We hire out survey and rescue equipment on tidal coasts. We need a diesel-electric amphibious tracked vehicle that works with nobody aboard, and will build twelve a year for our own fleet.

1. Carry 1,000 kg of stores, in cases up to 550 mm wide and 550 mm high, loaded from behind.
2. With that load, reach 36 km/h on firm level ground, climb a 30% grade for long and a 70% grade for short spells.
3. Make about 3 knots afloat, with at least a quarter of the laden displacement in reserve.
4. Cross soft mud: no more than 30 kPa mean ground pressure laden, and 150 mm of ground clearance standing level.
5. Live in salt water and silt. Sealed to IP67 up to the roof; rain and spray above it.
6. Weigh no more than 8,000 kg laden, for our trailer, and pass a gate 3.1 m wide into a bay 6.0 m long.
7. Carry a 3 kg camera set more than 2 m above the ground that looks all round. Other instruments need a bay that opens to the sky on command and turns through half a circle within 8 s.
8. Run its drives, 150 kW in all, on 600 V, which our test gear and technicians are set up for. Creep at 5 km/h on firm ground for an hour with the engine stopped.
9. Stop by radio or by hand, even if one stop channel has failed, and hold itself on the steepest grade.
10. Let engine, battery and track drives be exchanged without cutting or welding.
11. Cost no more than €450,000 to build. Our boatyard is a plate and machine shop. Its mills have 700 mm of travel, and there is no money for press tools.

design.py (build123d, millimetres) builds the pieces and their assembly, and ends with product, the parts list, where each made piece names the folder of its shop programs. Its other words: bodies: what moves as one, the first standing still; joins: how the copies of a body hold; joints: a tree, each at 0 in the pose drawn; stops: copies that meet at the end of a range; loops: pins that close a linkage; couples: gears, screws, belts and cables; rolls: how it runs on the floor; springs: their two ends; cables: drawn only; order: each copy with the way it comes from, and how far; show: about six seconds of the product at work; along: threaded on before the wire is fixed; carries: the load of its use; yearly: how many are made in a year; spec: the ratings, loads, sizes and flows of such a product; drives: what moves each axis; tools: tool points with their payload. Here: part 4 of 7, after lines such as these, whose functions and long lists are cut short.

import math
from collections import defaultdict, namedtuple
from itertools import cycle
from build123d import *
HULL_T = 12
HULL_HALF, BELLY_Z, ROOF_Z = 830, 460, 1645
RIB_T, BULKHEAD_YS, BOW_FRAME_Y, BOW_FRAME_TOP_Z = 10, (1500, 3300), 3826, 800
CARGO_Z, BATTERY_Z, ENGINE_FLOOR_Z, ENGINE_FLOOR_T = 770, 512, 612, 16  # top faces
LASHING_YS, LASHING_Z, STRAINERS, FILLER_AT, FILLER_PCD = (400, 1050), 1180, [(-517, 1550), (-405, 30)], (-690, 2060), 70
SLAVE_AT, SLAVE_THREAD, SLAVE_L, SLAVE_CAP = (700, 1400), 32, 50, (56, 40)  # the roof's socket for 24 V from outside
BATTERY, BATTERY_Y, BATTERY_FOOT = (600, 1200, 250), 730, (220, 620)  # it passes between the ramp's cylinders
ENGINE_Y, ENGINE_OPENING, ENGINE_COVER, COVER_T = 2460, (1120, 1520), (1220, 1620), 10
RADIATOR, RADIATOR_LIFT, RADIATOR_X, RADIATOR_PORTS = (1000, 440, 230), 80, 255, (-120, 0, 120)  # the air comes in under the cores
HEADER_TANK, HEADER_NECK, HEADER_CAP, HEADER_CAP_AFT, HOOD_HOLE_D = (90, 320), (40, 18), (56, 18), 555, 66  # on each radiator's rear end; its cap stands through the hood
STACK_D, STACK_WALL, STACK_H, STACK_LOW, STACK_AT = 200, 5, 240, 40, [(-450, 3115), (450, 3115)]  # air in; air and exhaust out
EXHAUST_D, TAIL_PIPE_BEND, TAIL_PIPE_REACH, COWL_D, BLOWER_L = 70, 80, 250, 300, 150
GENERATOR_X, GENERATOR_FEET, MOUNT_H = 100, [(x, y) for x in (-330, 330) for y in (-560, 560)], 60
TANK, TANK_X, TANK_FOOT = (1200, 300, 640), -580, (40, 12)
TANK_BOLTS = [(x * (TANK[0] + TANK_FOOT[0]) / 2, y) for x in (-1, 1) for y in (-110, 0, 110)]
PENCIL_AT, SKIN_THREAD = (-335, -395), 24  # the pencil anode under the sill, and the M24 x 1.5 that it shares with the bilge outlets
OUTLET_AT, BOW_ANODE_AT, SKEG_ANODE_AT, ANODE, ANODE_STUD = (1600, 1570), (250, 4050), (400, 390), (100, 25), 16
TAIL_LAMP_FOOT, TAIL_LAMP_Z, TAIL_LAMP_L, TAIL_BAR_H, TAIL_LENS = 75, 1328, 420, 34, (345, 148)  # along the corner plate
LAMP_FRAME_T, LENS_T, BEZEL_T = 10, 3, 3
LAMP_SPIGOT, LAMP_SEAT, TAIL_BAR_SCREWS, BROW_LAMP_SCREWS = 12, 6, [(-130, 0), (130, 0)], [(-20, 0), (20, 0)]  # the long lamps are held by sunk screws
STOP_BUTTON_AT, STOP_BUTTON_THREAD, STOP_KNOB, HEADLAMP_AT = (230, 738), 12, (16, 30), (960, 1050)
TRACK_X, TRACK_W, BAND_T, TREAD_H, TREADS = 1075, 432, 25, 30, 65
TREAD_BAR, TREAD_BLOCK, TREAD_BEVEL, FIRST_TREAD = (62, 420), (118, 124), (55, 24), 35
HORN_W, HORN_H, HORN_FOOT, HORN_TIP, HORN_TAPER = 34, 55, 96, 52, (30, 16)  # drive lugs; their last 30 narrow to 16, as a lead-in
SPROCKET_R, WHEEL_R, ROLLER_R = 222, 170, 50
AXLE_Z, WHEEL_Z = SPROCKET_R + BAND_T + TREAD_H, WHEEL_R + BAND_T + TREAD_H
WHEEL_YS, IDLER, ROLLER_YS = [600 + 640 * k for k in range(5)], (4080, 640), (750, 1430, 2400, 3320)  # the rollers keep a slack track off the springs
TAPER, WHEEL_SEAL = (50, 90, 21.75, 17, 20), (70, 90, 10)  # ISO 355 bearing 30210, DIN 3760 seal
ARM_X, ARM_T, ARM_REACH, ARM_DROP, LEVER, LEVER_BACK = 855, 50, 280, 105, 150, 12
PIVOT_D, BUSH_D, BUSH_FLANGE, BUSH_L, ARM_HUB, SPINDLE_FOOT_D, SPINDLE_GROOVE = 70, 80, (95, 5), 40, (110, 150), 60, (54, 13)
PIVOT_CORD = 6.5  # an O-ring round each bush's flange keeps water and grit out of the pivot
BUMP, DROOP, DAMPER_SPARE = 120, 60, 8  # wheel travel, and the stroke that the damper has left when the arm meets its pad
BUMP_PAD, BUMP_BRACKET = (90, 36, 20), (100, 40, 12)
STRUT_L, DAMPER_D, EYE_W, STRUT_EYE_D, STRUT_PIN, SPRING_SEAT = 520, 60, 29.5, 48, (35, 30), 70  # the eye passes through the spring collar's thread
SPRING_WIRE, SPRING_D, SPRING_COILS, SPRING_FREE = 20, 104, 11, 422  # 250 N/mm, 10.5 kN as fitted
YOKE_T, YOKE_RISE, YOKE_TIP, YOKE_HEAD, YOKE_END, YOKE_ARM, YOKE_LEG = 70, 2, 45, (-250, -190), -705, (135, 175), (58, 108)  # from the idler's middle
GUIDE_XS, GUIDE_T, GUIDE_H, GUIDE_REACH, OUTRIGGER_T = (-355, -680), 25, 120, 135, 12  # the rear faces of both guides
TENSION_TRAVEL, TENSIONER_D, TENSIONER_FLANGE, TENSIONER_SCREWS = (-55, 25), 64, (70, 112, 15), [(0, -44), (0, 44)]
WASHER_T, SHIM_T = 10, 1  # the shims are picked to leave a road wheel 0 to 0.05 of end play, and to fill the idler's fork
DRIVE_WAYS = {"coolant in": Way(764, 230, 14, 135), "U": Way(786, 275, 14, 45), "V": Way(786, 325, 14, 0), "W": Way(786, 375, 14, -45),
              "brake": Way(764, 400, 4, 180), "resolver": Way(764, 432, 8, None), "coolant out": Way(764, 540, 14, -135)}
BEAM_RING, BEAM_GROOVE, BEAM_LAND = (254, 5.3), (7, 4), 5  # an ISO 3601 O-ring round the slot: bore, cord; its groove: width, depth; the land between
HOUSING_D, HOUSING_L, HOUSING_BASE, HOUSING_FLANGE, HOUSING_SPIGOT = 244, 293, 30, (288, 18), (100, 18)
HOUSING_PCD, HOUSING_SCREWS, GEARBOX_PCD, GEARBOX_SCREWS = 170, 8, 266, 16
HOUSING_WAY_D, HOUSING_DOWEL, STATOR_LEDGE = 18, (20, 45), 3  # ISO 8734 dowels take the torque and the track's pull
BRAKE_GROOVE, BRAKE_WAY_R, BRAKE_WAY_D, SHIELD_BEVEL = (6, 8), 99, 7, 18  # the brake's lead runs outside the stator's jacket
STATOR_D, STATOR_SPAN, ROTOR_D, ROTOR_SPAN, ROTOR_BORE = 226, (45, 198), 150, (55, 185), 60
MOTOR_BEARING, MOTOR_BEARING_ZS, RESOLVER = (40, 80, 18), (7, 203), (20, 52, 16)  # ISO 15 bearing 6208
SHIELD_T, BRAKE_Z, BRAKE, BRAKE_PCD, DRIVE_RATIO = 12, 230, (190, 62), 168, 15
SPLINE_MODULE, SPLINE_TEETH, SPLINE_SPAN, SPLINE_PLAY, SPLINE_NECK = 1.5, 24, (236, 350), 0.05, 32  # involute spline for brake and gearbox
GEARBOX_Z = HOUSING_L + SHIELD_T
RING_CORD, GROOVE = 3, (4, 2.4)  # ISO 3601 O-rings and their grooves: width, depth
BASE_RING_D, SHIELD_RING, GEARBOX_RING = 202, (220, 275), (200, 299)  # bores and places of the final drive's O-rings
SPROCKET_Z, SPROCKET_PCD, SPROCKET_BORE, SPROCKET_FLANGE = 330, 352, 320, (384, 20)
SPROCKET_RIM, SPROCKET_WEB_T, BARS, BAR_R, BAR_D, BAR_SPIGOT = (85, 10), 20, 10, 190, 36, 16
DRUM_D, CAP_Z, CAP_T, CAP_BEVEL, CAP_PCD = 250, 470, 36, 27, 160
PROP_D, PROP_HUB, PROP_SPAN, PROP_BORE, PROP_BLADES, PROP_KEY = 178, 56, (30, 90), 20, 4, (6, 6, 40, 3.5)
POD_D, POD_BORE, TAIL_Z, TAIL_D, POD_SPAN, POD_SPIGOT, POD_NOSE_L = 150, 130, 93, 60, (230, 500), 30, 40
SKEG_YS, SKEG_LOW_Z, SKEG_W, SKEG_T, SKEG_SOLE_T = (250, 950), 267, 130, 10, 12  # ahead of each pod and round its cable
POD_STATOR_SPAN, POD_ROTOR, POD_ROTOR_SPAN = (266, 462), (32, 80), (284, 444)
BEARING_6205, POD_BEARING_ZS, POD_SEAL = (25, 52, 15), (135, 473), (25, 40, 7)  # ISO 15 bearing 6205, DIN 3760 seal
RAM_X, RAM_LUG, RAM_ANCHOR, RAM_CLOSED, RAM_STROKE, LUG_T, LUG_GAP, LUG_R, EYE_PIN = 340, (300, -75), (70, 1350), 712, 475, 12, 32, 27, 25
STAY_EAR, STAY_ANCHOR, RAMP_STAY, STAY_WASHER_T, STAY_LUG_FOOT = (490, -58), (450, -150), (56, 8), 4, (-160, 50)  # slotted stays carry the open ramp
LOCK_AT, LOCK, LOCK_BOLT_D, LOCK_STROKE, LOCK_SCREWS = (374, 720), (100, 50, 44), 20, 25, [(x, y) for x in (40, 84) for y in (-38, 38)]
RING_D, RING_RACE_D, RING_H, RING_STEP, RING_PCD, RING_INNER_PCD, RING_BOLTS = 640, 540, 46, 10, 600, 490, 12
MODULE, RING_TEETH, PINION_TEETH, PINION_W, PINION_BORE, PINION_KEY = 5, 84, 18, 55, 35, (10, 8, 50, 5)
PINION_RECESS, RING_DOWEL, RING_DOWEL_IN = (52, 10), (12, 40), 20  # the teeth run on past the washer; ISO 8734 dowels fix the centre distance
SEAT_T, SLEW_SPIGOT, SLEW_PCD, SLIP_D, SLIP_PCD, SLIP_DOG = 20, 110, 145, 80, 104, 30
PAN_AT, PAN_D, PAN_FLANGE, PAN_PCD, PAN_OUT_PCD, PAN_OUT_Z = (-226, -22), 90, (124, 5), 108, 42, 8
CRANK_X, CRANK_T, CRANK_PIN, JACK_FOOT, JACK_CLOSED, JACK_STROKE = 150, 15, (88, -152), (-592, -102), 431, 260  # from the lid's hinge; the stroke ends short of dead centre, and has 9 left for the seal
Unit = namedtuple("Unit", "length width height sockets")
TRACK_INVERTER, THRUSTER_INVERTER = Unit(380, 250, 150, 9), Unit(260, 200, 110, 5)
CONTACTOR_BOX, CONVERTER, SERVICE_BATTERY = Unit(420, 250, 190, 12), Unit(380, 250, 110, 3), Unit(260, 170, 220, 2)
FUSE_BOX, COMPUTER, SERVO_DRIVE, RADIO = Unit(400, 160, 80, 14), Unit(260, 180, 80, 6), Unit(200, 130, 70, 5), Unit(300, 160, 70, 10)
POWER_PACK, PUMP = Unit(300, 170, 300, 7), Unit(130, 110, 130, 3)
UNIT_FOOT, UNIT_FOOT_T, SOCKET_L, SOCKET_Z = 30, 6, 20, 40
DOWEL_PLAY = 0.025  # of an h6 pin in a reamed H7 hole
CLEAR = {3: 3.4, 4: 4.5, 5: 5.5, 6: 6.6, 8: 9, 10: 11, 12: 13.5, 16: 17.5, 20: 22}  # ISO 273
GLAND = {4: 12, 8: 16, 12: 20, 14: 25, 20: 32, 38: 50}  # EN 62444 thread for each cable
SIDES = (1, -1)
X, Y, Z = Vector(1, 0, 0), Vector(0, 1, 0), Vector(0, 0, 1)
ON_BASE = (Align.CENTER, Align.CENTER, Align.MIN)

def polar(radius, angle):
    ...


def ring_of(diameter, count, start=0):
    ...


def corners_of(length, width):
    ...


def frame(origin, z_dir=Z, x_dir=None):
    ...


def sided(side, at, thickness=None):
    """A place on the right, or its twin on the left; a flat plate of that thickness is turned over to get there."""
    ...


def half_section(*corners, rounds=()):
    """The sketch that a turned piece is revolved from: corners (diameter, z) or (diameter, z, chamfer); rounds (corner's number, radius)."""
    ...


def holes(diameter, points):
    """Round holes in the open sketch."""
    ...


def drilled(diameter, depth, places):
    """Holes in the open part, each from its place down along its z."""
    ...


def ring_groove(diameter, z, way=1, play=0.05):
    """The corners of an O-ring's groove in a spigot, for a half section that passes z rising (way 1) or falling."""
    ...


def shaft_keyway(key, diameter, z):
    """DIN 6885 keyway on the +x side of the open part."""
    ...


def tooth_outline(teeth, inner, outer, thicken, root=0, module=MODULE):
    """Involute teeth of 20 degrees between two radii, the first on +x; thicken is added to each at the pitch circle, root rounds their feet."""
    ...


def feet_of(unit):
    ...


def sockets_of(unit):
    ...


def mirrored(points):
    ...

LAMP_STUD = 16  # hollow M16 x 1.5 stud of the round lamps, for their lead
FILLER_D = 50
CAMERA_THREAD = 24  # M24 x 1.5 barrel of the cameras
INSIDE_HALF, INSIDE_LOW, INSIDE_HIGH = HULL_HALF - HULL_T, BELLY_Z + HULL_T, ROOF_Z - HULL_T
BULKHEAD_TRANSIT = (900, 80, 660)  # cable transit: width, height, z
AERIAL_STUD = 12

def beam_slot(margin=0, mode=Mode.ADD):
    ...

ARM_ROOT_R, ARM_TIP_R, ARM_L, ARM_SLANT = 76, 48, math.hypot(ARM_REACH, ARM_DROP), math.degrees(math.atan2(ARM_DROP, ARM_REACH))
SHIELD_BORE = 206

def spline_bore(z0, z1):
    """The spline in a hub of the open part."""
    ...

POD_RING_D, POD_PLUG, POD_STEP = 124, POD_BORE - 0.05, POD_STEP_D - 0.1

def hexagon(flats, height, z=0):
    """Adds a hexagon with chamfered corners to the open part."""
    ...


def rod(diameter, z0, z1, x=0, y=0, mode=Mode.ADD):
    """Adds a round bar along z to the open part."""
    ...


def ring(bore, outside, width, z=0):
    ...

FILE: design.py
def ball_bearing(size, outer):
    """One ring; the balls are a bead on the inner one, in the outer one's groove."""
    bore, outside, width = size
    race = bore + 0.32 * (outside - bore) + 0.04 * outer
    seat, bead = outside if outer else bore, [(race, 0.3 * width), (race + 0.4 * width, width / 2), (race, 0.7 * width)]
    with BuildPart() as part:
        revolve(half_section((seat, 0, 1), (race, 0), *bead, (race, width), (seat, width, 1)), Axis.Z)
    return part.part


def make_motor_bearing_outer_ring():
    return ball_bearing(MOTOR_BEARING, True)


def make_motor_bearing_inner_ring():
    return ball_bearing(MOTOR_BEARING, False)


def make_bearing_6205_outer_ring():
    return ball_bearing(BEARING_6205, True)


def make_bearing_6205_inner_ring():
    return ball_bearing(BEARING_6205, False)


def make_wheel_bearing_cup():
    with BuildPart() as cup:
        revolve(half_section((73.5, 0), (TAPER[1], 0, 1), (TAPER[1], TAPER[3]), (83.2, TAPER[3])), Axis.Z)
    return cup.part


def make_wheel_bearing_cone():
    """With its rollers and cage as one ring."""
    bore, _, width, cup, cone = TAPER
    with BuildPart() as ring_:
        revolve(half_section((bore, width - cone), (74.4, width - cone), (83.1, cup), (68, cup + 3), (68, width), (bore, width, 1)), Axis.Z)
    return ring_.part


def lip_seal(size):
    shaft, outside, width = size
    room = outside - shaft
    with BuildPart() as seal:
        revolve(half_section((outside, 0, 0.5), (outside, width), (outside - 0.25 * room, width), (outside - 0.25 * room, 0.3 * width), (shaft + 0.3 * room, 0.3 * width),
                             (shaft + 0.3 * room, 0.95 * width), (shaft, 0.8 * width), (shaft, 0.65 * width), (shaft + 0.15 * room, 0)), Axis.Z)
    return seal.part


def make_wheel_seal():
    return lip_seal(WHEEL_SEAL)


def make_pod_seal():
    return lip_seal(POD_SEAL)


BONDED_SEAL_T = 1.5


def o_ring(bore, cord=RING_CORD):
    with BuildPart() as seal:
        Torus((bore + cord) / 2, cord / 2)
    return seal.part


def make_pivot_o_ring():
    return o_ring(BUSH_FLANGE[0], PIVOT_CORD)


def make_pod_o_ring():
    return o_ring(POD_RING_D)


def make_base_o_ring():
    return o_ring(BASE_RING_D)


def make_shield_o_ring():
    return o_ring(SHIELD_RING[0])


def make_gearbox_o_ring():
    return o_ring(GEARBOX_RING[0])


def make_beam_o_ring():
    """Stretched round the land in its groove, against which the water presses it."""
    with BuildSketch() as middle:
        beam_slot(BEAM_LAND + BEAM_RING[1] / 2)
    path = middle.sketch.wire()
    with BuildPart() as seal:
        with BuildSketch(Plane(path @ 0, z_dir=path % 0)):
            Circle(BEAM_RING[1] / 2)
        sweep(path=path)
    return seal.part


def make_wheel_shim():
    return ring(22, 30, SHIM_T)


def make_idler_shim():
    return ring(TAPER[0] + 0.2, 62, SHIM_T)


def make_bonded_seal():
    return ring(10.7, 16, BONDED_SEAL_T)


def parallel_key(key):
    """DIN 6885 A, lying on x = 0 along z."""
    with BuildPart() as bar:
        with BuildSketch(Plane((0, 0, 0), x_dir=Z, z_dir=X)):
            SlotOverall(key[2], key[0])
        extrude(amount=key[1])
        chamfer(bar.edges().group_by(Axis.X)[-1], 0.4)
    return bar.part


def dowel(diameter, length):
    """ISO 8734 h6, standing on z = 0. Retaining compound sets it in one piece; the other slips off it."""
    shank = diameter - DOWEL_PLAY
    with BuildPart() as pin:
        revolve(half_section((0, 0), (shank, 0, 1), (shank, length, 1), (0, length)), Axis.Z)
    return pin.part

def make_drive_dowel():
    return dowel(*HOUSING_DOWEL)


def make_ring_dowel():
    return dowel(*RING_DOWEL)


def make_propeller_key():
    return parallel_key(PROP_KEY)


def make_pinion_key():
    return parallel_key(PINION_KEY)


def make_propeller_washer():
    return ring(17, 30, 3)


def make_stay_washer():
    return ring(EYE_PIN, 44, STAY_WASHER_T)


def make_bump_pad():
    with BuildPart() as pad:
        Box(BUMP_PAD[1], BUMP_PAD[0], BUMP_PAD[2], align=(Align.CENTER, Align.CENTER, Align.MAX))
    return pad.part


def cable_gland(cable):
    thread = GLAND[cable]
    with BuildPart() as gland:
        rod(thread, -8, 0)
        hexagon(thread + 4, 20)
        revolve(half_section((0, 20), (thread + 2, 20), (thread - 4, 27), (0, 27)), Axis.Z)
        rod(cable + 0.6, -8, 27, mode=Mode.SUBTRACT)
    return gland.part


def track_line(out):
    """The closed line at a distance outside the track's running face, from under the sprocket forward."""
    pulleys = [(0, AXLE_Z, SPROCKET_R), (WHEEL_YS[-1], WHEEL_Z, WHEEL_R), (*IDLER, WHEEL_R)]
    pairs = list(zip(pulleys, pulleys[1:] + pulleys[:1]))
    leaves = [math.degrees(math.atan2(b[1] - a[1], b[0] - a[0]) - math.acos((a[2] - b[2]) / math.dist(a[:2], b[:2]))) for a, b in pairs]
    on = lambda pulley, angle: Vector(pulley[:2]) + Vector(polar(pulley[2] + out, angle))
    runs = []
    for (a, b), first, last in zip(pairs, leaves, leaves[1:] + leaves[:1]):
        runs += [Edge.make_line(on(a, first), on(b, first)), Edge.make_three_point_arc(on(b, first), on(b, first + (last - first) % 360 / 2), on(b, last))]
    return runs


def tread_places():
    runs, places = track_line(BAND_T / 2), []
    for k in range(TREADS):
        distance = FIRST_TREAD + k * sum(run.length for run in runs) / TREADS
        for run in runs:
            if 0 <= distance < run.length:
                places.append(frame(run @ (distance / run.length), Z, run % (distance / run.length)))
            distance -= run.length
    return places


def make_track():
    """Rubber on steel cord, with tread blocks outside and drive lugs inside."""
    top, half = -BAND_T / 2 - TREAD_H, TREAD_BAR[1] / 2
    with BuildPart() as tread:
        with BuildSketch(Plane.YZ):
            Polygon((0, -half), (0, half), (top + TREAD_BEVEL[1], half), (top, half - TREAD_BEVEL[0]), (top, TREAD_BEVEL[0] - half), (top + TREAD_BEVEL[1], -half), align=None)
        extrude(amount=TREAD_BAR[0] / 2, both=True)
        Box(TREAD_BLOCK[0], -top, TREAD_BLOCK[1], align=(Align.CENTER, Align.MAX, Align.CENTER))
        with BuildSketch():
            root = HORN_FOOT / 2 + (HORN_FOOT - HORN_TIP) * BAND_T / 4 / HORN_H
            Polygon((-root, 0), (root, 0), (HORN_TIP / 2, BAND_T / 2 + HORN_H), (-HORN_TIP / 2, BAND_T / 2 + HORN_H), align=None)
        extrude(amount=HORN_W / 2, both=True)
        with BuildSketch(Plane.YZ):
            tip, (taper, narrow) = BAND_T / 2 + HORN_H, HORN_TAPER
            for way in SIDES:
                Polygon(*[(tip - taper, way * HORN_W / 2), (tip, way * narrow / 2), (tip, way * HORN_W / 2)][::way], align=None)
        extrude(amount=HORN_FOOT / 2, both=True, mode=Mode.SUBTRACT)
    with BuildPart() as track:
        with BuildSketch():
            add(Face(Wire(track_line(BAND_T))))
            add(Face(Wire(track_line(0))), mode=Mode.SUBTRACT)
        extrude(amount=TRACK_W / 2, both=True)
        with Locations(*tread_places()):
            add(tread.part)
    return track.part


def eye(z, bore, diameter=50, width=EYE_W):
    """Adds an eye about y to the open part."""
    with Locations(Location((0, 0, z), (90, 0, 0))):
        Cylinder(diameter / 2, width)
        Cylinder(bore / 2, width, mode=Mode.SUBTRACT)


def arm_angle(rise):
    """How far an arm turns about x when its wheel rises."""
    return math.degrees(math.asin((ARM_DROP - rise) / ARM_L)) - ARM_SLANT


def strut_length(rise):
    pin = Vector(-LEVER_BACK, LEVER).rotate(Axis.Z, arm_angle(rise))
    return (Vector(STRUT_L - LEVER_BACK, LEVER) - pin).length


STRUT_IN, STRUT_OUT, PISTON_Z, PISTON_L, DAMPER_END = STRUT_L - strut_length(BUMP), strut_length(-DROOP) - STRUT_L, 200, 30, 330


def make_damper_body():
    """From the eye on the frame along z; the piston's chamber ends the wheel's droop."""
    with BuildPart() as body:
        revolve(half_section((0, 20), (26, 20), (26, 38), (DAMPER_D, 44), (DAMPER_D, DAMPER_END, 3), (22.1, DAMPER_END), (22.1, PISTON_Z + PISTON_L + STRUT_OUT),
                             (46, PISTON_Z + PISTON_L + STRUT_OUT), (46, PISTON_Z - STRUT_IN - DAMPER_SPARE), (0, PISTON_Z - STRUT_IN - DAMPER_SPARE)), Axis.Z)
        eye(0, STRUT_PIN[0], STRUT_EYE_D)
    return body.part


def make_spring_collar():
    with BuildPart() as collar:
        with BuildSketch():
            Circle(SPRING_D / 2)
            Circle(DAMPER_D / 2, mode=Mode.SUBTRACT)
            holes(10, ring_of(SPRING_D, 4, 45))  # for a hook spanner
        extrude(amount=-16)
    return collar.part


def make_damper_rod():
    seat, bumper = STRUT_L - SPRING_SEAT, DAMPER_END + STRUT_IN + DAMPER_SPARE
    with BuildPart() as rod_:
        revolve(half_section((0, PISTON_Z), (45.9, PISTON_Z), (45.9, PISTON_Z + PISTON_L), (22, PISTON_Z + PISTON_L), (22, bumper), (44, bumper), (58, seat), (SPRING_D, seat),
                             (SPRING_D, seat + 10), (26, seat + 22), (26, STRUT_L - 20), (0, STRUT_L - 20)), Axis.Z)
        eye(STRUT_L, STRUT_PIN[0], STRUT_EYE_D)
    return rod_.part


TENSIONER_X, TENSIONER_PISTON = GUIDE_XS[0] + GUIDE_T, (-80, -55)
TENSIONER_END = YOKE_HEAD[0] - TENSIONER_X


def make_tensioner_barrel():
    """From its flange's seat along z; the grease valve reaches out through the rear guide."""
    (width, height, thick), (back, front), valve = TENSIONER_FLANGE, [z + end for z, end in zip(TENSIONER_PISTON, TENSION_TRAVEL)], GUIDE_XS[1] - TENSIONER_X - 25
    with BuildPart() as barrel:
        with BuildSketch():
            RectangleRounded(width, height, 12)
            holes(36.1, [(0, 0)])
            holes(CLEAR[10], TENSIONER_SCREWS)
        extrude(amount=thick)
        revolve(half_section((0, valve), (16, valve, 3), (16, back - 18), (TENSIONER_D, back - 18, 3), (TENSIONER_D, 0), (36.1, 0), (36.1, front), (50, front), (50, back), (0, back)), Axis.Z)
    return barrel.part


def make_tensioner_ram():
    back, front = TENSIONER_PISTON
    with BuildPart() as ram:
        revolve(half_section((0, back), (49.9, back), (49.9, front), (36, front), (36, TENSIONER_END, 1), (0, TENSIONER_END)), Axis.Z)
        drilled(16, 26, [(0, 0, TENSIONER_END)])
    return ram.part


def motor_stator(outside, bore, span, heads):
    """Laminations in their jacket, with the winding heads at both ends."""
    (z0, z1), head = span, outside - 18
    with BuildPart() as stator:
        revolve(half_section((bore + 4, z0), (outside, z0, 1), (outside, z1 - heads, 0.5), (head, z1 - heads), (head, z1, 3), (bore + 4, z1), (bore + 4, z1 - heads),
                             (bore, z1 - heads), (bore, z0 + heads), (bore + 4, z0 + heads)), Axis.Z)
    return stator.part


def make_track_motor_stator():
    with BuildPart() as stator:
        add(motor_stator(STATOR_D - 0.08, ROTOR_D + 2, STATOR_SPAN, 12))
        with Locations(Rot(0, 0, DRIVE_WAYS["brake"].angle) * Pos(STATOR_D / 2, 0, 0)):
            Box(2 * BRAKE_GROOVE[1], BRAKE_GROOVE[0], STATOR_SPAN[1], align=ON_BASE, mode=Mode.SUBTRACT)  # lead groove in the jacket
    return stator.part


def make_track_motor_rotor():
    return ring(ROTOR_BORE, ROTOR_D, ROTOR_SPAN[1] - ROTOR_SPAN[0], ROTOR_SPAN[0])


def make_thruster_motor_stator():
    return motor_stator(POD_BORE - 0.08, POD_ROTOR[1] + 2, POD_STATOR_SPAN, 18)


def make_thruster_motor_rotor():
    return ring(*POD_ROTOR, POD_ROTOR_SPAN[1] - POD_ROTOR_SPAN[0], POD_ROTOR_SPAN[0])


def make_resolver_stator():
    return ring(35, RESOLVER[1], RESOLVER[2])


def make_resolver_rotor():
    return ring(RESOLVER[0], 34, RESOLVER[2])


def make_brake_body():
    diameter, length = BRAKE
    with BuildPart() as body:
        revolve(half_section((60, 0), (diameter, 0, 1), (diameter, length, 3), (56.2, length), (56.2, 22), (146, 22), (146, 9.9), (60, 9.9)), Axis.Z)
        drilled(CLEAR[8], length, [(*p, length) for p in ring_of(BRAKE_PCD, 4, 45)])
        drilled(15, 10, [(*p, length) for p in ring_of(BRAKE_PCD, 4, 45)])
    return body.part


def make_brake_disc():
    with BuildPart() as disc:
        revolve(half_section((0, 10), (144, 10), (144, 21.9), (56, 21.9), (56, 50), (0, 50)), Axis.Z)
        spline_bore(10, 50)
    return disc.part


def make_gearbox_spindle():
    z = GEARBOX_Z
    with BuildPart() as spindle:
        revolve(half_section((60.1, z - 12), (SHIELD_BORE - 0.05, z - 12, 1), *ring_groove(SHIELD_BORE, GEARBOX_RING[1]), (SHIELD_BORE - 0.05, z), (HOUSING_FLANGE[0], z),
                             (HOUSING_FLANGE[0], z + 23), (170, z + 23), (170, z + 80),
                             (190, z + 80), (190, z + 130), (60.1, z + 130)), Axis.Z)
        drilled(12, 23, [(*p, z + 23) for p in ring_of(GEARBOX_PCD, GEARBOX_SCREWS, 22.5)])
    return spindle.part


def make_gearbox_hub():
    (flange, thick), z, pilot = SPROCKET_FLANGE, SPROCKET_Z, SPROCKET_BORE - 0.2
    with BuildPart() as hub:
        revolve(half_section((170.1, z), (294, z), (294, z - 10), (pilot, z - 10, 1), (pilot, z), (flange, z), (flange, z + thick, 2), (DRUM_D + 20, z + thick), (DRUM_D, z + thick + 10),
                             (DRUM_D, CAP_Z, 1), (119.9, CAP_Z), (119.9, CAP_Z + 6, 1), (0, CAP_Z + 6), (0, CAP_Z - 25), (194, CAP_Z - 25), (194, GEARBOX_Z + 79.9), (170.1, GEARBOX_Z + 79.9)), Axis.Z)
        drilled(CLEAR[16], thick, [(*p, z + thick) for p in ring_of(SPROCKET_PCD, BARS, 180 / BARS)])
        drilled(10, 22, [(*p, CAP_Z) for p in ring_of(CAP_PCD, 4, 45)])
    return hub.part


def make_gearbox_sun():
    z = GEARBOX_Z - 6
    with BuildPart() as sun:
        revolve(half_section((0, z), (60, z), (60, GEARBOX_Z + 130.1), (80, GEARBOX_Z + 130.1), (80, CAP_Z - 25.1), (0, CAP_Z - 25.1)), Axis.Z)
        spline_bore(z, SPLINE_SPAN[1] + 3)
    return sun.part


RAM_CHAMBER = (51, 91 + RAM_STROKE)
RAM_PORTS = (55, RAM_CHAMBER[1])


def make_ramp_cylinder_barrel():
    """From the rear pin along z; the ports face +x."""
    with BuildPart() as barrel:
        revolve(half_section((0, 29), (60, 29, 2), (60, 664, 2), (30.1, 664), (30.1, RAM_CHAMBER[1]), (50, RAM_CHAMBER[1]), (50, RAM_CHAMBER[0]), (0, RAM_CHAMBER[0])), Axis.Z)
        with Locations((0, 0, 22)):
            Box(36, 30, 14)
        eye(0, EYE_PIN + 0.2, width=30)
        with Locations(*[Location((27, 0, z), (0, 90, 0)) for z in RAM_PORTS]):
            Cylinder(12, 13, align=ON_BASE)
    return barrel.part


def make_ramp_cylinder_rod():
    with BuildPart() as ram:
        revolve(half_section((0, 51), (49.9, 51), (49.9, 91), (30, 91), (30, RAM_CLOSED - 24), (28, RAM_CLOSED - 18), (0, RAM_CLOSED - 18)), Axis.Z)
        eye(RAM_CLOSED, EYE_PIN + 0.2, width=30)
    return ram.part


LOCK_AXIS, LOCK_PISTON = frame((0, 0, LOCK[2] / 2), X), (40, 52)
LOCK_PORTS = [(x, y, LOCK[2]) for x, y in ((30, 12), (30, -12), (75, 12), (75, -12))]  # oil in and on, switches in and on


def make_ramp_lock_body():
    """On its foot; the bolt comes out along -x."""
    length, width, height = LOCK
    with BuildPart() as body:
        Box(length, width, height, align=(Align.MIN, Align.CENTER, Align.MIN))
        with Locations((length, 0, 0)):
            Box(length - 24, 2 * width, UNIT_FOOT_T, align=(Align.MAX, Align.CENTER, Align.MIN))
        drilled(CLEAR[8], UNIT_FOOT_T, [(*p, UNIT_FOOT_T) for p in LOCK_SCREWS])
        with Locations(LOCK_AXIS):
            rod(LOCK_BOLT_D + 0.1, 0, LOCK_PISTON[0], mode=Mode.SUBTRACT)
            rod(32, LOCK_PISTON[0], LOCK_PISTON[1] + LOCK_STROKE, mode=Mode.SUBTRACT)
    return body.part


def make_ramp_lock_bolt():
    """Along z; its nose draws the ramp home."""
    back, front = LOCK_PISTON
    with BuildPart() as bolt:
        revolve(half_section((0, -LOCK_STROKE), (LOCK_BOLT_D - 5, -LOCK_STROKE), (LOCK_BOLT_D, 7 - LOCK_STROKE), (LOCK_BOLT_D, back), (31.9, back), (31.9, front), (0, front)), Axis.Z)
    return bolt.part


JACK_FORK, JACK_SLOT = 30, 17


def fork(z, reach):
    """Slots an end of the open part for a flat tab, and drills it for an M10 pin."""
    with Locations((0, 0, z)):
        Box(60, JACK_SLOT, 2 * reach, mode=Mode.SUBTRACT)
        Cylinder(5.1, 60, rotation=(90, 0, 0), mode=Mode.SUBTRACT)


def make_lid_actuator_housing():
    """From the rear pin along z; the motor lies beside the tube."""
    with BuildPart() as housing:
        with BuildSketch(Plane.XY.offset(26)):
            with Locations((0, -23)):
                SlotCenterToCenter(46, 52, rotation=90)
        extrude(amount=45)
        rod(42, 71, 165, y=-46)
        rod(38, 71, JACK_CLOSED - 48)
        rod(25.2, 75, JACK_CLOSED, mode=Mode.SUBTRACT)
        with Locations((0, 0, 6)):
            Box(24, JACK_FORK, 40)
        fork(0, 22)
    return housing.part


def make_lid_actuator_rod():
    with BuildPart() as ram:
        rod(25, 77, JACK_CLOSED - 46)
        with Locations((0, 0, JACK_CLOSED - 17)):
            Box(24, JACK_FORK, 58)
        fork(JACK_CLOSED, 36)
    return ram.part


def make_slewing_ring_outer():
    with BuildPart() as race:
        revolve(half_section((RING_RACE_D + 0.1, 0), (RING_D, 0, 1), (RING_D, RING_H, 1), (RING_RACE_D + 0.1, RING_H), (RING_RACE_D + 0.1, 38), (RING_RACE_D + 20.2, 28),
                             (RING_RACE_D + 0.1, 18)), Axis.Z)
        drilled(12, 30, [(*p, 30) for p in ring_of(RING_PCD, RING_BOLTS, 15)])
        drilled(RING_DOWEL[0], RING_DOWEL_IN, [(*p, RING_DOWEL_IN) for p in ring_of(RING_PCD, 2)])
    return race.part


def make_slewing_ring_inner():
    """With its balls as a bead, and the internal teeth."""
    top, pitch = RING_STEP + RING_H, MODULE * RING_TEETH / 2
    with BuildPart() as race:
        revolve(half_section((0, RING_STEP), (RING_RACE_D, RING_STEP), (RING_RACE_D, 18.05), (RING_RACE_D + 20, 28), (RING_RACE_D, 37.95), (RING_RACE_D, top, 1), (0, top)), Axis.Z)
        extrude(tooth_outline(RING_TEETH, pitch - 0.8 * MODULE, pitch + 1.25 * MODULE, 0), amount=top, mode=Mode.SUBTRACT)
        drilled(12, 30, [(*p, top) for p in ring_of(RING_INNER_PCD, RING_BOLTS, 15)])
        drilled(RING_DOWEL[0], RING_DOWEL_IN, [(*p, top) for p in ring_of(RING_INNER_PCD, 2)])
    return race.part


SEAT_Z = INSIDE_HIGH - SEAT_T
PINION_Z = SEAT_T + 1  # over the gearmotor's flange
SLEW_GEAR_L, SLEW_MOTOR_END = 170, (0, 290, -125)


def make_slew_gearmotor_case():
    """The motor lies level, to leave the cargo bay its headroom."""
    with BuildPart() as case:
        revolve(half_section((0, -SLEW_GEAR_L), (120, -SLEW_GEAR_L, 5), (120, -14), (170, -14, 1), (170, 0), (SLEW_SPIGOT, 0),
                             (SLEW_SPIGOT, 18, 1), (45.1, 18), (45.1, -30), (60, -30), (60, -40.2), (0, -40.2)), Axis.Z)
        with Locations(frame(SLEW_MOTOR_END, -Y)):
            Cylinder(39, SLEW_MOTOR_END[1], align=ON_BASE)
        drilled(CLEAR[10], 14, ring_of(SLEW_PCD, 4, 45))
    return case.part


def make_slew_gearmotor_shaft():
    end = PINION_Z + PINION_W - 0.5
    with BuildPart() as shaft:
        revolve(half_section((0, -40.1), (59.8, -40.1), (59.8, -30.1), (45, -30.1), (45, PINION_Z), (PINION_BORE - 0.04, PINION_Z), (PINION_BORE - 0.04, end, 1), (0, end)), Axis.Z)
        shaft_keyway(PINION_KEY, PINION_BORE, PINION_Z + PINION_W / 2)
        drilled(10, 24, [(0, 0, end)])
    return shaft.part


SLIP_L, SLIP_TOP = 120, ROOF_Z + RING_STEP + RING_H + SEAT_T + 10 - SEAT_Z


def make_slip_ring_stator():
    with BuildPart() as stator:
        revolve(half_section((0, -SLIP_L), (SLIP_D, -SLIP_L, 3), (SLIP_D, -6), (120, -6), (120, 0), (SLIP_D, 0), (SLIP_D, 30, 1), (44.1, 30), (44.1, 10), (56, 10), (56, -90), (0, -90)), Axis.Z)
        drilled(CLEAR[6], 6, ring_of(SLIP_PCD, 4, 45))
    return stator.part


def make_slip_ring_rotor():
    with BuildPart() as rotor:
        revolve(half_section((0, -89.9), (55.8, -89.9), (55.8, 9.9), (44, 9.9), (44, 70), (0, 70)), Axis.Z)
        with BuildSketch(Plane.XY.offset(70)):
            RectangleRounded(SLIP_DOG, SLIP_DOG, 4)
        extrude(amount=SLIP_TOP - 70)
    return rotor.part


PAN_L = 100


def make_pan_actuator_case():
    flange, thick = PAN_FLANGE
    with BuildPart() as case:
        revolve(half_section((24.2, -PAN_L), (PAN_D, -PAN_L, 3), (PAN_D, 0), (flange, 0), (flange, thick, 1), (62.1, thick), (62.1, -6), (72, -6), (72, -20), (24.2, -20)), Axis.Z)
        drilled(CLEAR[6], thick, [(*p, thick) for p in ring_of(PAN_PCD, 4)])
    return case.part


def make_pan_actuator_output():
    with BuildPart() as output:
        revolve(half_section((18, -PAN_L), (24, -PAN_L), (24, -19.9), (71.8, -19.9), (71.8, -6.1), (62, -6.1), (62, PAN_OUT_Z), (18, PAN_OUT_Z)), Axis.Z)
        drilled(6, 16, [(*p, PAN_OUT_Z) for p in ring_of(PAN_OUT_PCD, 4, 45)])
    return output.part


def whip(*steps):
    """An aerial on its stud, from corners (diameter, height)."""
    with BuildPart() as aerial:
        revolve(half_section((0, -16), (AERIAL_STUD, -16), (AERIAL_STUD, 0), *steps, (0, steps[-1][1])), Axis.Z)
    return aerial.part


def make_data_aerial():
    return whip((60, 0), (60, 62, 2), (32, 62), (26, 400), (12, 420), (5, 722))


def make_stop_link_aerial():
    return whip((36, 0), (36, 62, 2), (17, 62), (14, 360), (6, 380), (5, 570))


def make_long_aerial():
    return whip((20, 0), (18, 90, 2), (7, 90), (6, 840))


def make_satellite_aerial():
    return whip((100, 0), (100, 36, 8), (16, 36), (14, 86, 2), (3, 86), (2, 275))


def make_short_aerial():
    return whip((18, 0), (14, 36, 2), (5, 36), (4, 485))


STUD_L = 22


def lamp_fixing(screws, height):
    """A spigot for the lead of the open lamp, and sunk holes for its screws."""
    rod(LAMP_SPIGOT - 0.4, -STUD_L, 0)
    drilled(CLEAR[5], height, [(*p, height) for p in screws])
    drilled(11, height - LAMP_SEAT, [(*p, height) for p in screws])


def tail_lamp_bar(side):
    """Its outer end is raked to the shoulder."""
    end, half = TAIL_LAMP_L / 2, TAIL_BAR_H / 2
    with BuildPart() as lamp:
        with BuildSketch():
            Polygon((-end, -half), (end, -half), (end - 70, half), (-end, half), align=None)
        extrude(amount=LAMP_FRAME_T + LENS_T + BEZEL_T)
        lamp_fixing(TAIL_BAR_SCREWS, LAMP_FRAME_T + LENS_T + BEZEL_T)
        if side < 0:
            mirror(about=Plane.XZ, mode=Mode.REPLACE)
    return lamp.part


def make_right_tail_lamp_bar():
    return tail_lamp_bar(1)


def make_left_tail_lamp_bar():
    return tail_lamp_bar(-1)


def stud_lamp(*steps, rounds=()):
    with BuildPart() as lamp:
        revolve(half_section((0, -STUD_L), (LAMP_STUD, -STUD_L), (LAMP_STUD, 0), *steps, (0, steps[-1][1]), rounds=rounds), Axis.Z)
    return lamp.part


def make_tail_led():
    return stud_lamp((40, 0), (40, 8, 3))


def make_brow_lamp():
    with BuildPart() as lamp:
        with BuildSketch():
            SlotOverall(72, 28)
        extrude(amount=12)
        fillet(lamp.faces().sort_by(Axis.Z)[-1].edges(), 10)
        lamp_fixing(BROW_LAMP_SCREWS, 12)
    return lamp.part


def make_headlamp():
    return stud_lamp((110, 0), (110, 40), (96, 52), rounds=[(4, 8)])


def make_infrared_lamp():
    return stud_lamp((26, 0), (26, 30, 3))


def make_rear_camera():
    with BuildPart() as camera:
        Box(84, 46, 60, align=ON_BASE)
        fillet(camera.edges().filter_by(Axis.Z), 6)
        rod(34, 54, 60, mode=Mode.SUBTRACT)
        rod(LAMP_STUD, -STUD_L, 0)
    return camera.part


def make_camera():
    with BuildPart() as camera:
        revolve(half_section((0, -45), (22, -45), (22, -16), (CAMERA_THREAD, -16), (CAMERA_THREAD, 0), (40, 0), (40, 22, 2), (30, 22), (26, 17), (0, 17)), Axis.Z)
    return camera.part


def make_bilge_outlet():
    with BuildPart() as outlet:
        revolve(half_section((16, -30), (SKIN_THREAD, -30), (SKIN_THREAD, 0), (34, 0), (34, 6, 2), (16, 6)), Axis.Z)
    return outlet.part


def make_pencil_anode():
    with BuildPart() as anode:
        revolve(half_section((0, -HULL_T), (SKIN_THREAD, -HULL_T), (SKIN_THREAD, 0), (34, 0), (34, 8), (26, 12), (26, 60, 2), (0, 60)), Axis.Z)
    return anode.part


def make_hull_anode():
    diameter, height = ANODE
    with BuildPart() as anode:
        revolve(half_section((0, -SKEG_T), (ANODE_STUD, -SKEG_T), (ANODE_STUD, 0), (diameter, 0), (diameter, height), (0, height), rounds=[(4, 20)]), Axis.Z)
    return anode.part


STOP_BUTTON_L = 34  # behind the skirt's outer face


def make_stop_button():
    (knob, reach), thread_d = STOP_KNOB, STOP_BUTTON_THREAD
    with BuildPart() as button:
        revolve(half_section((0, -STOP_BUTTON_L), (11, -STOP_BUTTON_L), (11, -14), (thread_d, -14), (thread_d, 0), (knob, 0), (knob, 5, 1), (10, 5), (10, 16), (knob, 16, 1),
                             (knob, reach), (0, reach), rounds=[(10, 6)]), Axis.Z)
    return button.part


def make_stop_button_nut():
    return ring(STOP_BUTTON_THREAD, 18, 5)


def unit_box(unit, fins=0, bevel=4):
    """A sealed box on two feet, with a row of sockets on +y."""
    with BuildPart() as box:
        with BuildSketch():
            RectangleRounded(unit.length, unit.width, 10)
        extrude(amount=unit.height)
        if bevel:
            chamfer(box.faces().sort_by(Axis.Z)[-1].edges(), bevel)
        with BuildSketch():
            RectangleRounded(unit.length + 2 * UNIT_FOOT, unit.width - 12, 8)
            holes(CLEAR[8], feet_of(unit))
        extrude(amount=UNIT_FOOT_T)
        if fins:
            with Locations((0, 0, unit.height)), GridLocations(0, unit.width / (fins + 1), 1, fins):
                Box(unit.length - 40, 10, 24, mode=Mode.SUBTRACT)
        if unit.sockets:
            with Locations(*[Location(p, (90, 0, 0)) for p in sockets_of(unit)]):
                Cylinder(min(15, unit.length / unit.sockets / 2 - 1), SOCKET_L + 1, align=ON_BASE)
    return box.part


def make_track_inverter():
    return unit_box(TRACK_INVERTER, 7)


def make_thruster_inverter():
    return unit_box(THRUSTER_INVERTER, 5)


def make_contactor_box():
    return unit_box(CONTACTOR_BOX)


def make_converter():
    return unit_box(CONVERTER, 7)


def make_service_battery():
    return unit_box(SERVICE_BATTERY)


def make_fuse_box():
    return unit_box(FUSE_BOX)


def make_computer():
    return unit_box(COMPUTER, 5)


def make_servo_drive():
    return unit_box(SERVO_DRIVE, 3)


def make_radio():
    return unit_box(RADIO, 4)


def make_power_pack():
    with BuildPart() as pack:
        add(unit_box(POWER_PACK._replace(height=150)))
        rod(125, 150, POWER_PACK.height, x=70)  # motor
        with Locations((-70, 0, 150)):
            Box(90, 110, 70, align=ON_BASE)  # valves
    return pack.part


def make_coolant_pump():
    with BuildPart() as pump:
        add(unit_box(PUMP._replace(height=70)))
        rod(86, 70, PUMP.height)
    return pump.part


def make_bilge_pump():
    return make_coolant_pump()


def make_fuel_tank():
    with BuildPart() as tank:
        add(unit_box(Unit(*TANK, 1)))
        Box(TANK[0] + 2 * TANK_FOOT[0], TANK[1] - 10, TANK_FOOT[1], align=ON_BASE)
        drilled(CLEAR[12], TANK_FOOT[1], [(*p, TANK_FOOT[1]) for p in TANK_BOLTS])
        rod(60, TANK[2], TANK[2] + 40, FILLER_AT[1] - ENGINE_Y, TANK_X - FILLER_AT[0])  # filler neck
    return tank.part


FILLER_L = 70


def make_deck_filler():
    with BuildPart() as filler:
        revolve(half_section((38, -FILLER_L), (FILLER_D, -FILLER_L), (FILLER_D, 0), (88, 0), (88, 4, 1), (54, 4), (52, 7), (0, 7), (0, -12), (38, -12)), Axis.Z)
        drilled(CLEAR[5], 4, [(*p, 4) for p in ring_of(FILLER_PCD, 3)])
    return filler.part


def make_slave_socket():
    """With the service battery flat, it feeds the ramp's power pack, the brakes and the contactors."""
    cap, height = SLAVE_CAP
    with BuildPart() as inlet:
        revolve(half_section((0, -SLAVE_L), (SLAVE_THREAD - 4, -SLAVE_L, 1), (SLAVE_THREAD - 4, -STUD_L), (SLAVE_THREAD, -STUD_L), (SLAVE_THREAD, 0), (cap, 0),
                             (cap, height, 4), (0, height)), Axis.Z)
    return inlet.part


STRAINER_H = 36


def make_bilge_strainer():
    with BuildPart() as strainer:
        revolve(half_section((0, 0), (70, 0), (70, 20, 4), (16, 20), (16, STRAINER_H), (0, STRAINER_H)), Axis.Z)
        with Locations((0, 0, 7)), PolarLocations(30, 12):
            Box(20, 5, 10, mode=Mode.SUBTRACT)
    return strainer.part


def band_clip(z0, z1):
    """Adds a band round the stack to the open part."""
    revolve(half_section((STACK_D, z0), (STACK_D + 6, z0), (STACK_D + 6, z1), (STACK_D, z1)), Axis.Z)


def make_stack_cowl():
    """z = 0 is the stack's mouth."""
    with BuildPart() as cowl:
        band_clip(-30, 0)
        revolve(half_section((0, 108), (COWL_D, 60), (COWL_D, 62), (0, 110)), Axis.Z)
        with PolarLocations(STACK_D / 2 + 1.8, 3):
            Box(2, 14, 76.5, align=ON_BASE)
    return cowl.part


def make_blower():
    """Hangs from the stack's foot at z = 0, and blows down."""
    with BuildPart() as blower:
        band_clip(-10, 30)
        revolve(half_section((STACK_D - 2 * STACK_WALL, -BLOWER_L), (STACK_D, -BLOWER_L), (STACK_D, 0), (STACK_D - 2 * STACK_WALL, 0)), Axis.Z)
        rod(80, -BLOWER_L, -10)  # motor
        with Locations((0, 0, 20 - BLOWER_L)), PolarLocations(STACK_D / 3, 3):
            Box(STACK_D / 3 - 6, 3, 40)  # vanes
        with Locations((0, 0, -40)), PolarLocations(62, 5):
            Box(56, 46, 2, rotation=(35, 0, 0))
    return blower.part


def make_tail_pipe():
    """Slips over the diesel's pipe, which ends at z = 0, and turns the gas outboard; its collar keeps rain out of the stack."""
    top = 15 + TAIL_PIPE_BEND
    with BuildPart() as pipe:
        with BuildLine(Plane.XZ):
            FilletPolyline((0, -40), (0, top), (TAIL_PIPE_REACH, top), radius=TAIL_PIPE_BEND)
        with BuildSketch(Plane.XY.offset(-40)):
            Circle(EXHAUST_D / 2 + 2)
            Circle(EXHAUST_D / 2, mode=Mode.SUBTRACT)
        sweep()
        revolve(half_section((EXHAUST_D + 2, 10), (COWL_D, 0), (COWL_D, 2), (EXHAUST_D + 2, 12)), Axis.Z)
    return pipe.part


def make_cable_transit():
    """Fills the bulkhead's slot, with a sleeve for each line that passes; z = 0 is the bulkhead's rear face."""
    width, height, z = BULKHEAD_TRANSIT
    with BuildPart() as block:
        for margin, z0, z1 in ((-0.5, -RIB_T, 6), (12, -RIB_T - 4, -RIB_T)):
            with BuildSketch(Plane.XY.offset(z0)):
                with Locations((0, z)):
                    SlotOverall(width + margin, height + margin)
                for point, diameter in lines_through(BULKHEAD_YS[0]):
                    if abs(point.X) < width / 2:
                        holes(diameter + 1, [(point.X, point.Z)])
            extrude(amount=z1 - z0)
    return block.part


def make_radiator():
    """A level core on four legs, under two fans. The loop is filled through its header tank, which takes up what the coolant grows."""
    (length, width, height), core = RADIATOR, RADIATOR_LIFT + 70
    with BuildPart() as radiator:
        with Locations((0, 0, RADIATOR_LIFT)):
            Box(length, width, core - RADIATOR_LIFT, align=ON_BASE)
        with Locations(*corners_of(length - 20, width - 40)):
            Box(20, 40, RADIATOR_LIFT, align=ON_BASE)
        with BuildSketch():
            with Locations(*feet_of(Unit(*RADIATOR, 0))):
                Rectangle(UNIT_FOOT + 4, 36)
                Circle(CLEAR[8] / 2, mode=Mode.SUBTRACT)
        extrude(amount=UNIT_FOOT_T)
        with Locations(*[Location((length / 2, y, RADIATOR_LIFT + SOCKET_Z), (0, 90, 0)) for y in RADIATOR_PORTS]):
            Cylinder(20, SOCKET_L, align=ON_BASE)
        for x in (-length / 4, length / 4):
            rod(width - 30, core, height, x=x)  # fan shroud
            rod(width - 50, core + 10, height, x=x, mode=Mode.SUBTRACT)
            rod(120, core + 10, height, x=x)
            with Locations((x, 0, core + 45)), PolarLocations(115, 5):
                Box(130, 70, 3, rotation=(25, 0, 0))
        with Locations((-length / 2, 0, RADIATOR_LIFT)):
            Box(*HEADER_TANK, height - RADIATOR_LIFT, align=(Align.MAX, Align.CENTER, Align.MIN))
        mouth = height + HEADER_NECK[1]
        rod(HEADER_NECK[0], height, mouth, x=-HEADER_CAP_AFT)
        rod(HEADER_CAP[0], mouth, mouth + HEADER_CAP[1], x=-HEADER_CAP_AFT)
    return radiator.part


BATTERY_SOCKETS = [(x, BATTERY[1] / 2 + SOCKET_L, 150) for x in (150, 90, 20)]


def make_battery():
    with BuildPart() as pack:
        Box(*BATTERY, align=ON_BASE)
        fillet(pack.edges().filter_by(Axis.Z), 20)
        with Locations((0, 0, BATTERY[2])), GridLocations(0, 220, 1, 5):
            Box(BATTERY[0] - 100, 160, 12, mode=Mode.SUBTRACT)
        Box(BATTERY[0] - 100, 2 * BATTERY_FOOT[1] + 40, 10, align=ON_BASE)
        drilled(CLEAR[12], 10, [(*p, 10) for p in corners_of(2 * BATTERY_FOOT[0], 2 * BATTERY_FOOT[1])])
        with Locations(*[(*p, BATTERY[2] - 25) for p in corners_of(BATTERY[0] - 70, BATTERY[1] + 40)]):
            Box(12, 44, 50)  # lifting eyes
            Cylinder(11, 12, rotation=(0, 90, 0), mode=Mode.SUBTRACT)
        with Locations(*[Location(p, (90, 0, 0)) for p in BATTERY_SOCKETS]):
            Cylinder(18, SOCKET_L, align=ON_BASE)
    return pack.part


GENERATOR_H, GENERATOR_SOCKETS, WATER_INLET = 1228, [(x, -700, 330) for x in (-140, -80, -20, 60)], (275, 20, 480)
EXHAUST_AT = (STACK_AT[1][0] - GENERATOR_X, STACK_AT[1][1] - ENGINE_Y)

def make_generator_set():
    """Four-cylinder diesel forward, generator and rectifier aft, on one skid."""
    with BuildPart() as genset:
        with Locations(*mirrored([(330, 0)])):
            Box(110, 1280, 12, align=ON_BASE)
        with Locations((0, -380, 12), (0, 380, 12)):
            Box(740, 90, 70, align=ON_BASE)
        with Locations((0, 240, 40)):
            Box(340, 700, 140, align=ON_BASE)  # sump
        with Locations((0, 240, 180)):
            Box(440, 760, 380, align=ON_BASE)  # block
        with Locations((0, 240, 560)):
            Box(300, 700, 170, align=ON_BASE)  # head
        fillet(genset.faces().sort_by(Axis.Z)[-1].edges(), 30)
        with Locations(Location((0, -140, 320), (90, 0, 0))):
            Cylinder(270, 110, align=ON_BASE)  # bell housing
            Cylinder(240, 420, align=ON_BASE)
        with Locations((0, -620, 330)):
            Box(380, 120, 300)  # rectifier
        with Locations(WATER_INLET):
            Box(120, 120, 140, align=(Align.CENTER, Align.CENTER, Align.MAX))  # water pump
        with Locations(*[Location((x * 200, EXHAUST_AT[1] + 50, 640), (90, 0, 0)) for x in SIDES]):
            Cylinder(95, 520, align=ON_BASE)  # air filter, which breathes from the room; lagged silencer
        with Locations(frame((200, EXHAUST_AT[1], 640), X)):
            Cylinder(EXHAUST_D / 2 - 1, EXHAUST_AT[0] - 200, align=ON_BASE)
        rod(EXHAUST_D, 600, GENERATOR_H, *EXHAUST_AT)
        rod(EXHAUST_D - 4, 640, GENERATOR_H, *EXHAUST_AT, mode=Mode.SUBTRACT)
        with Locations(*[Location(p, (-90, 0, 0)) for p in GENERATOR_SOCKETS]):
            Cylinder(18, SOCKET_L, align=ON_BASE)
        drilled(CLEAR[16], 12, [(*p, 12) for p in GENERATOR_FEET])
    return genset.part


def make_engine_mount():
    with BuildPart() as mount:
        rod(100, 0, MOUNT_H)
        rod(16, -ENGINE_FLOOR_T, MOUNT_H + 35)
    return mount.part


# ---------------------------------------------------------------- Putting it together

# Every screw, gland and lamp stud goes in with thread-locking sealant, which also closes the tapped holes through the skin.

PLACES, BODIES, JOINS = defaultdict(list), defaultdict(list), []
JOINTS, STOPS, LOOPS, COUPLES, SPRINGS, DRIVES, RUNS_ON = [], [], [], [], [], [], []
OUT_ASTERN = -Y * 2600
HAND = {1: "right", -1: "left"}
FASTENERS = {"Hex bolt": "ISO4017", "Cap screw": "ISO4762", "Button screw": "ISO7380", "Lock nut": "ISO7040"}


def xyz(vector):
    return [round(c, 4) + 0.0 for c in Vector(vector)]


def axis_of(at):
    return Plane(at).z_dir


def across(side, vector):
    return Vector(side * vector.X, vector.Y, vector.Z)


def on(at, points, z=0):
    return [at * Pos(*p, z) for p in points]


def toward(start, end):
    """For struts and cylinders: z runs from pin to pin, and the pins lie along y."""
    return frame(start, end - start, (end - start).cross(X))


def place(piece, at, body):
    PLACES[piece].append(at)
    BODIES[body].append(f"{piece}-{len(PLACES[piece])}")
    return BODIES[body][-1]


def join(how, copy, *others):
    JOINS.extend([copy, other, how] for other in others)


def joint(kind, body, carrier, at, axis, travel=None, **words):
    """Each joint has the name of the body that it moves."""
    JOINTS.append({"name": body, "type": kind, "on": carrier, "moves": body, "at": xyz(at), "axis": xyz(axis), **({"range": list(travel)} if travel else {}), **words})


def drive(name, fixed, moving, rated, peak, speed, brake=False):
    DRIVES.append({"joint": name, "by": [fixed, moving], "rated": rated, "peak": peak, "speed": speed, "brake": brake})


class Bench:
    """Where the vehicle, or a group that is built aside, goes together step by step."""

    def __init__(self, name, body="hull"):
        self.name, self.body, self.steps = name, body, []

    def step(self, copies, *moves, **words):
        """The moves lead from the copies' place outward."""
        way = {"path": [xyz(m) for m in moves]} if len(moves) > 1 else {"from": xyz(moves[0].normalized()), "travel": round(moves[0].length)}
        self.steps.append({"put": list(copies), **(way if self.steps else {}), **words})

    def fit(self, piece, at, *moves, body=None, **joins):
        """One piece; it comes along its own z unless moves say otherwise."""
        copy = place(piece, at, body or self.body)
        self.step([copy], *(moves or [axis_of(at) * 400]))
        for how, others in joins.items():
            join(how, copy, *([others] if isinstance(others, str) else others))
        return copy

    def unit(self, parts, *moves):
        """The parts (piece, place, body) of one bought unit."""
        copies = [place(*part) for part in parts]
        self.step(copies, *moves)
        return copies

    def bearing(self, name, at, shaft, move):
        """A ball bearing, pressed on its turning shaft; gives the outer ring."""
        outer, inner = self.unit([(f"{name} outer ring", at, "hull"), (f"{name} inner ring", at, self.body)], move)
        join("press", inner, shaft)
        return outer

    def plate(self, piece, plate, *welds, side=1, move=None):
        return self.fit(piece, sided(side, plate.at, plate.t), across(side, move or plate.outer.z_dir * 400), weld=welds)

    def screw(self, piece, places, *moves, body=None):
        """Fasteners that point the same way go in at one step."""
        rows = defaultdict(list)
        for at in places:
            rows[tuple(xyz(axis_of(at)))].append(place(piece, at, body or self.body))
        for way, copies in rows.items():
            self.step(copies, *(moves or [Vector(way) * 90]))
        return [copy for copies in rows.values() for copy in copies]

    def box(self, piece, unit, at, *moves):
        """A bought box and its four screws, which come by the same way."""
        self.fit(piece, at, axis_of(at) * 130, *moves)
        self.screw("Cap screw M8x16", on(at, feet_of(unit), UNIT_FOOT_T), axis_of(at) * (unit.height + 70), *moves)

    def take(self, group, *moves, **words):
        self.steps.append({"group": group.name, "steps": group.steps})
        self.step(["@" + group.name], *moves, **words)


def upright_lug(side, x):
    """For ribs and lugs inside the stern: x runs up it and y into the hull."""
    return frame((side * (x + LUG_T / 2) + LUG_T / 2, 0, 0), -X, Y)
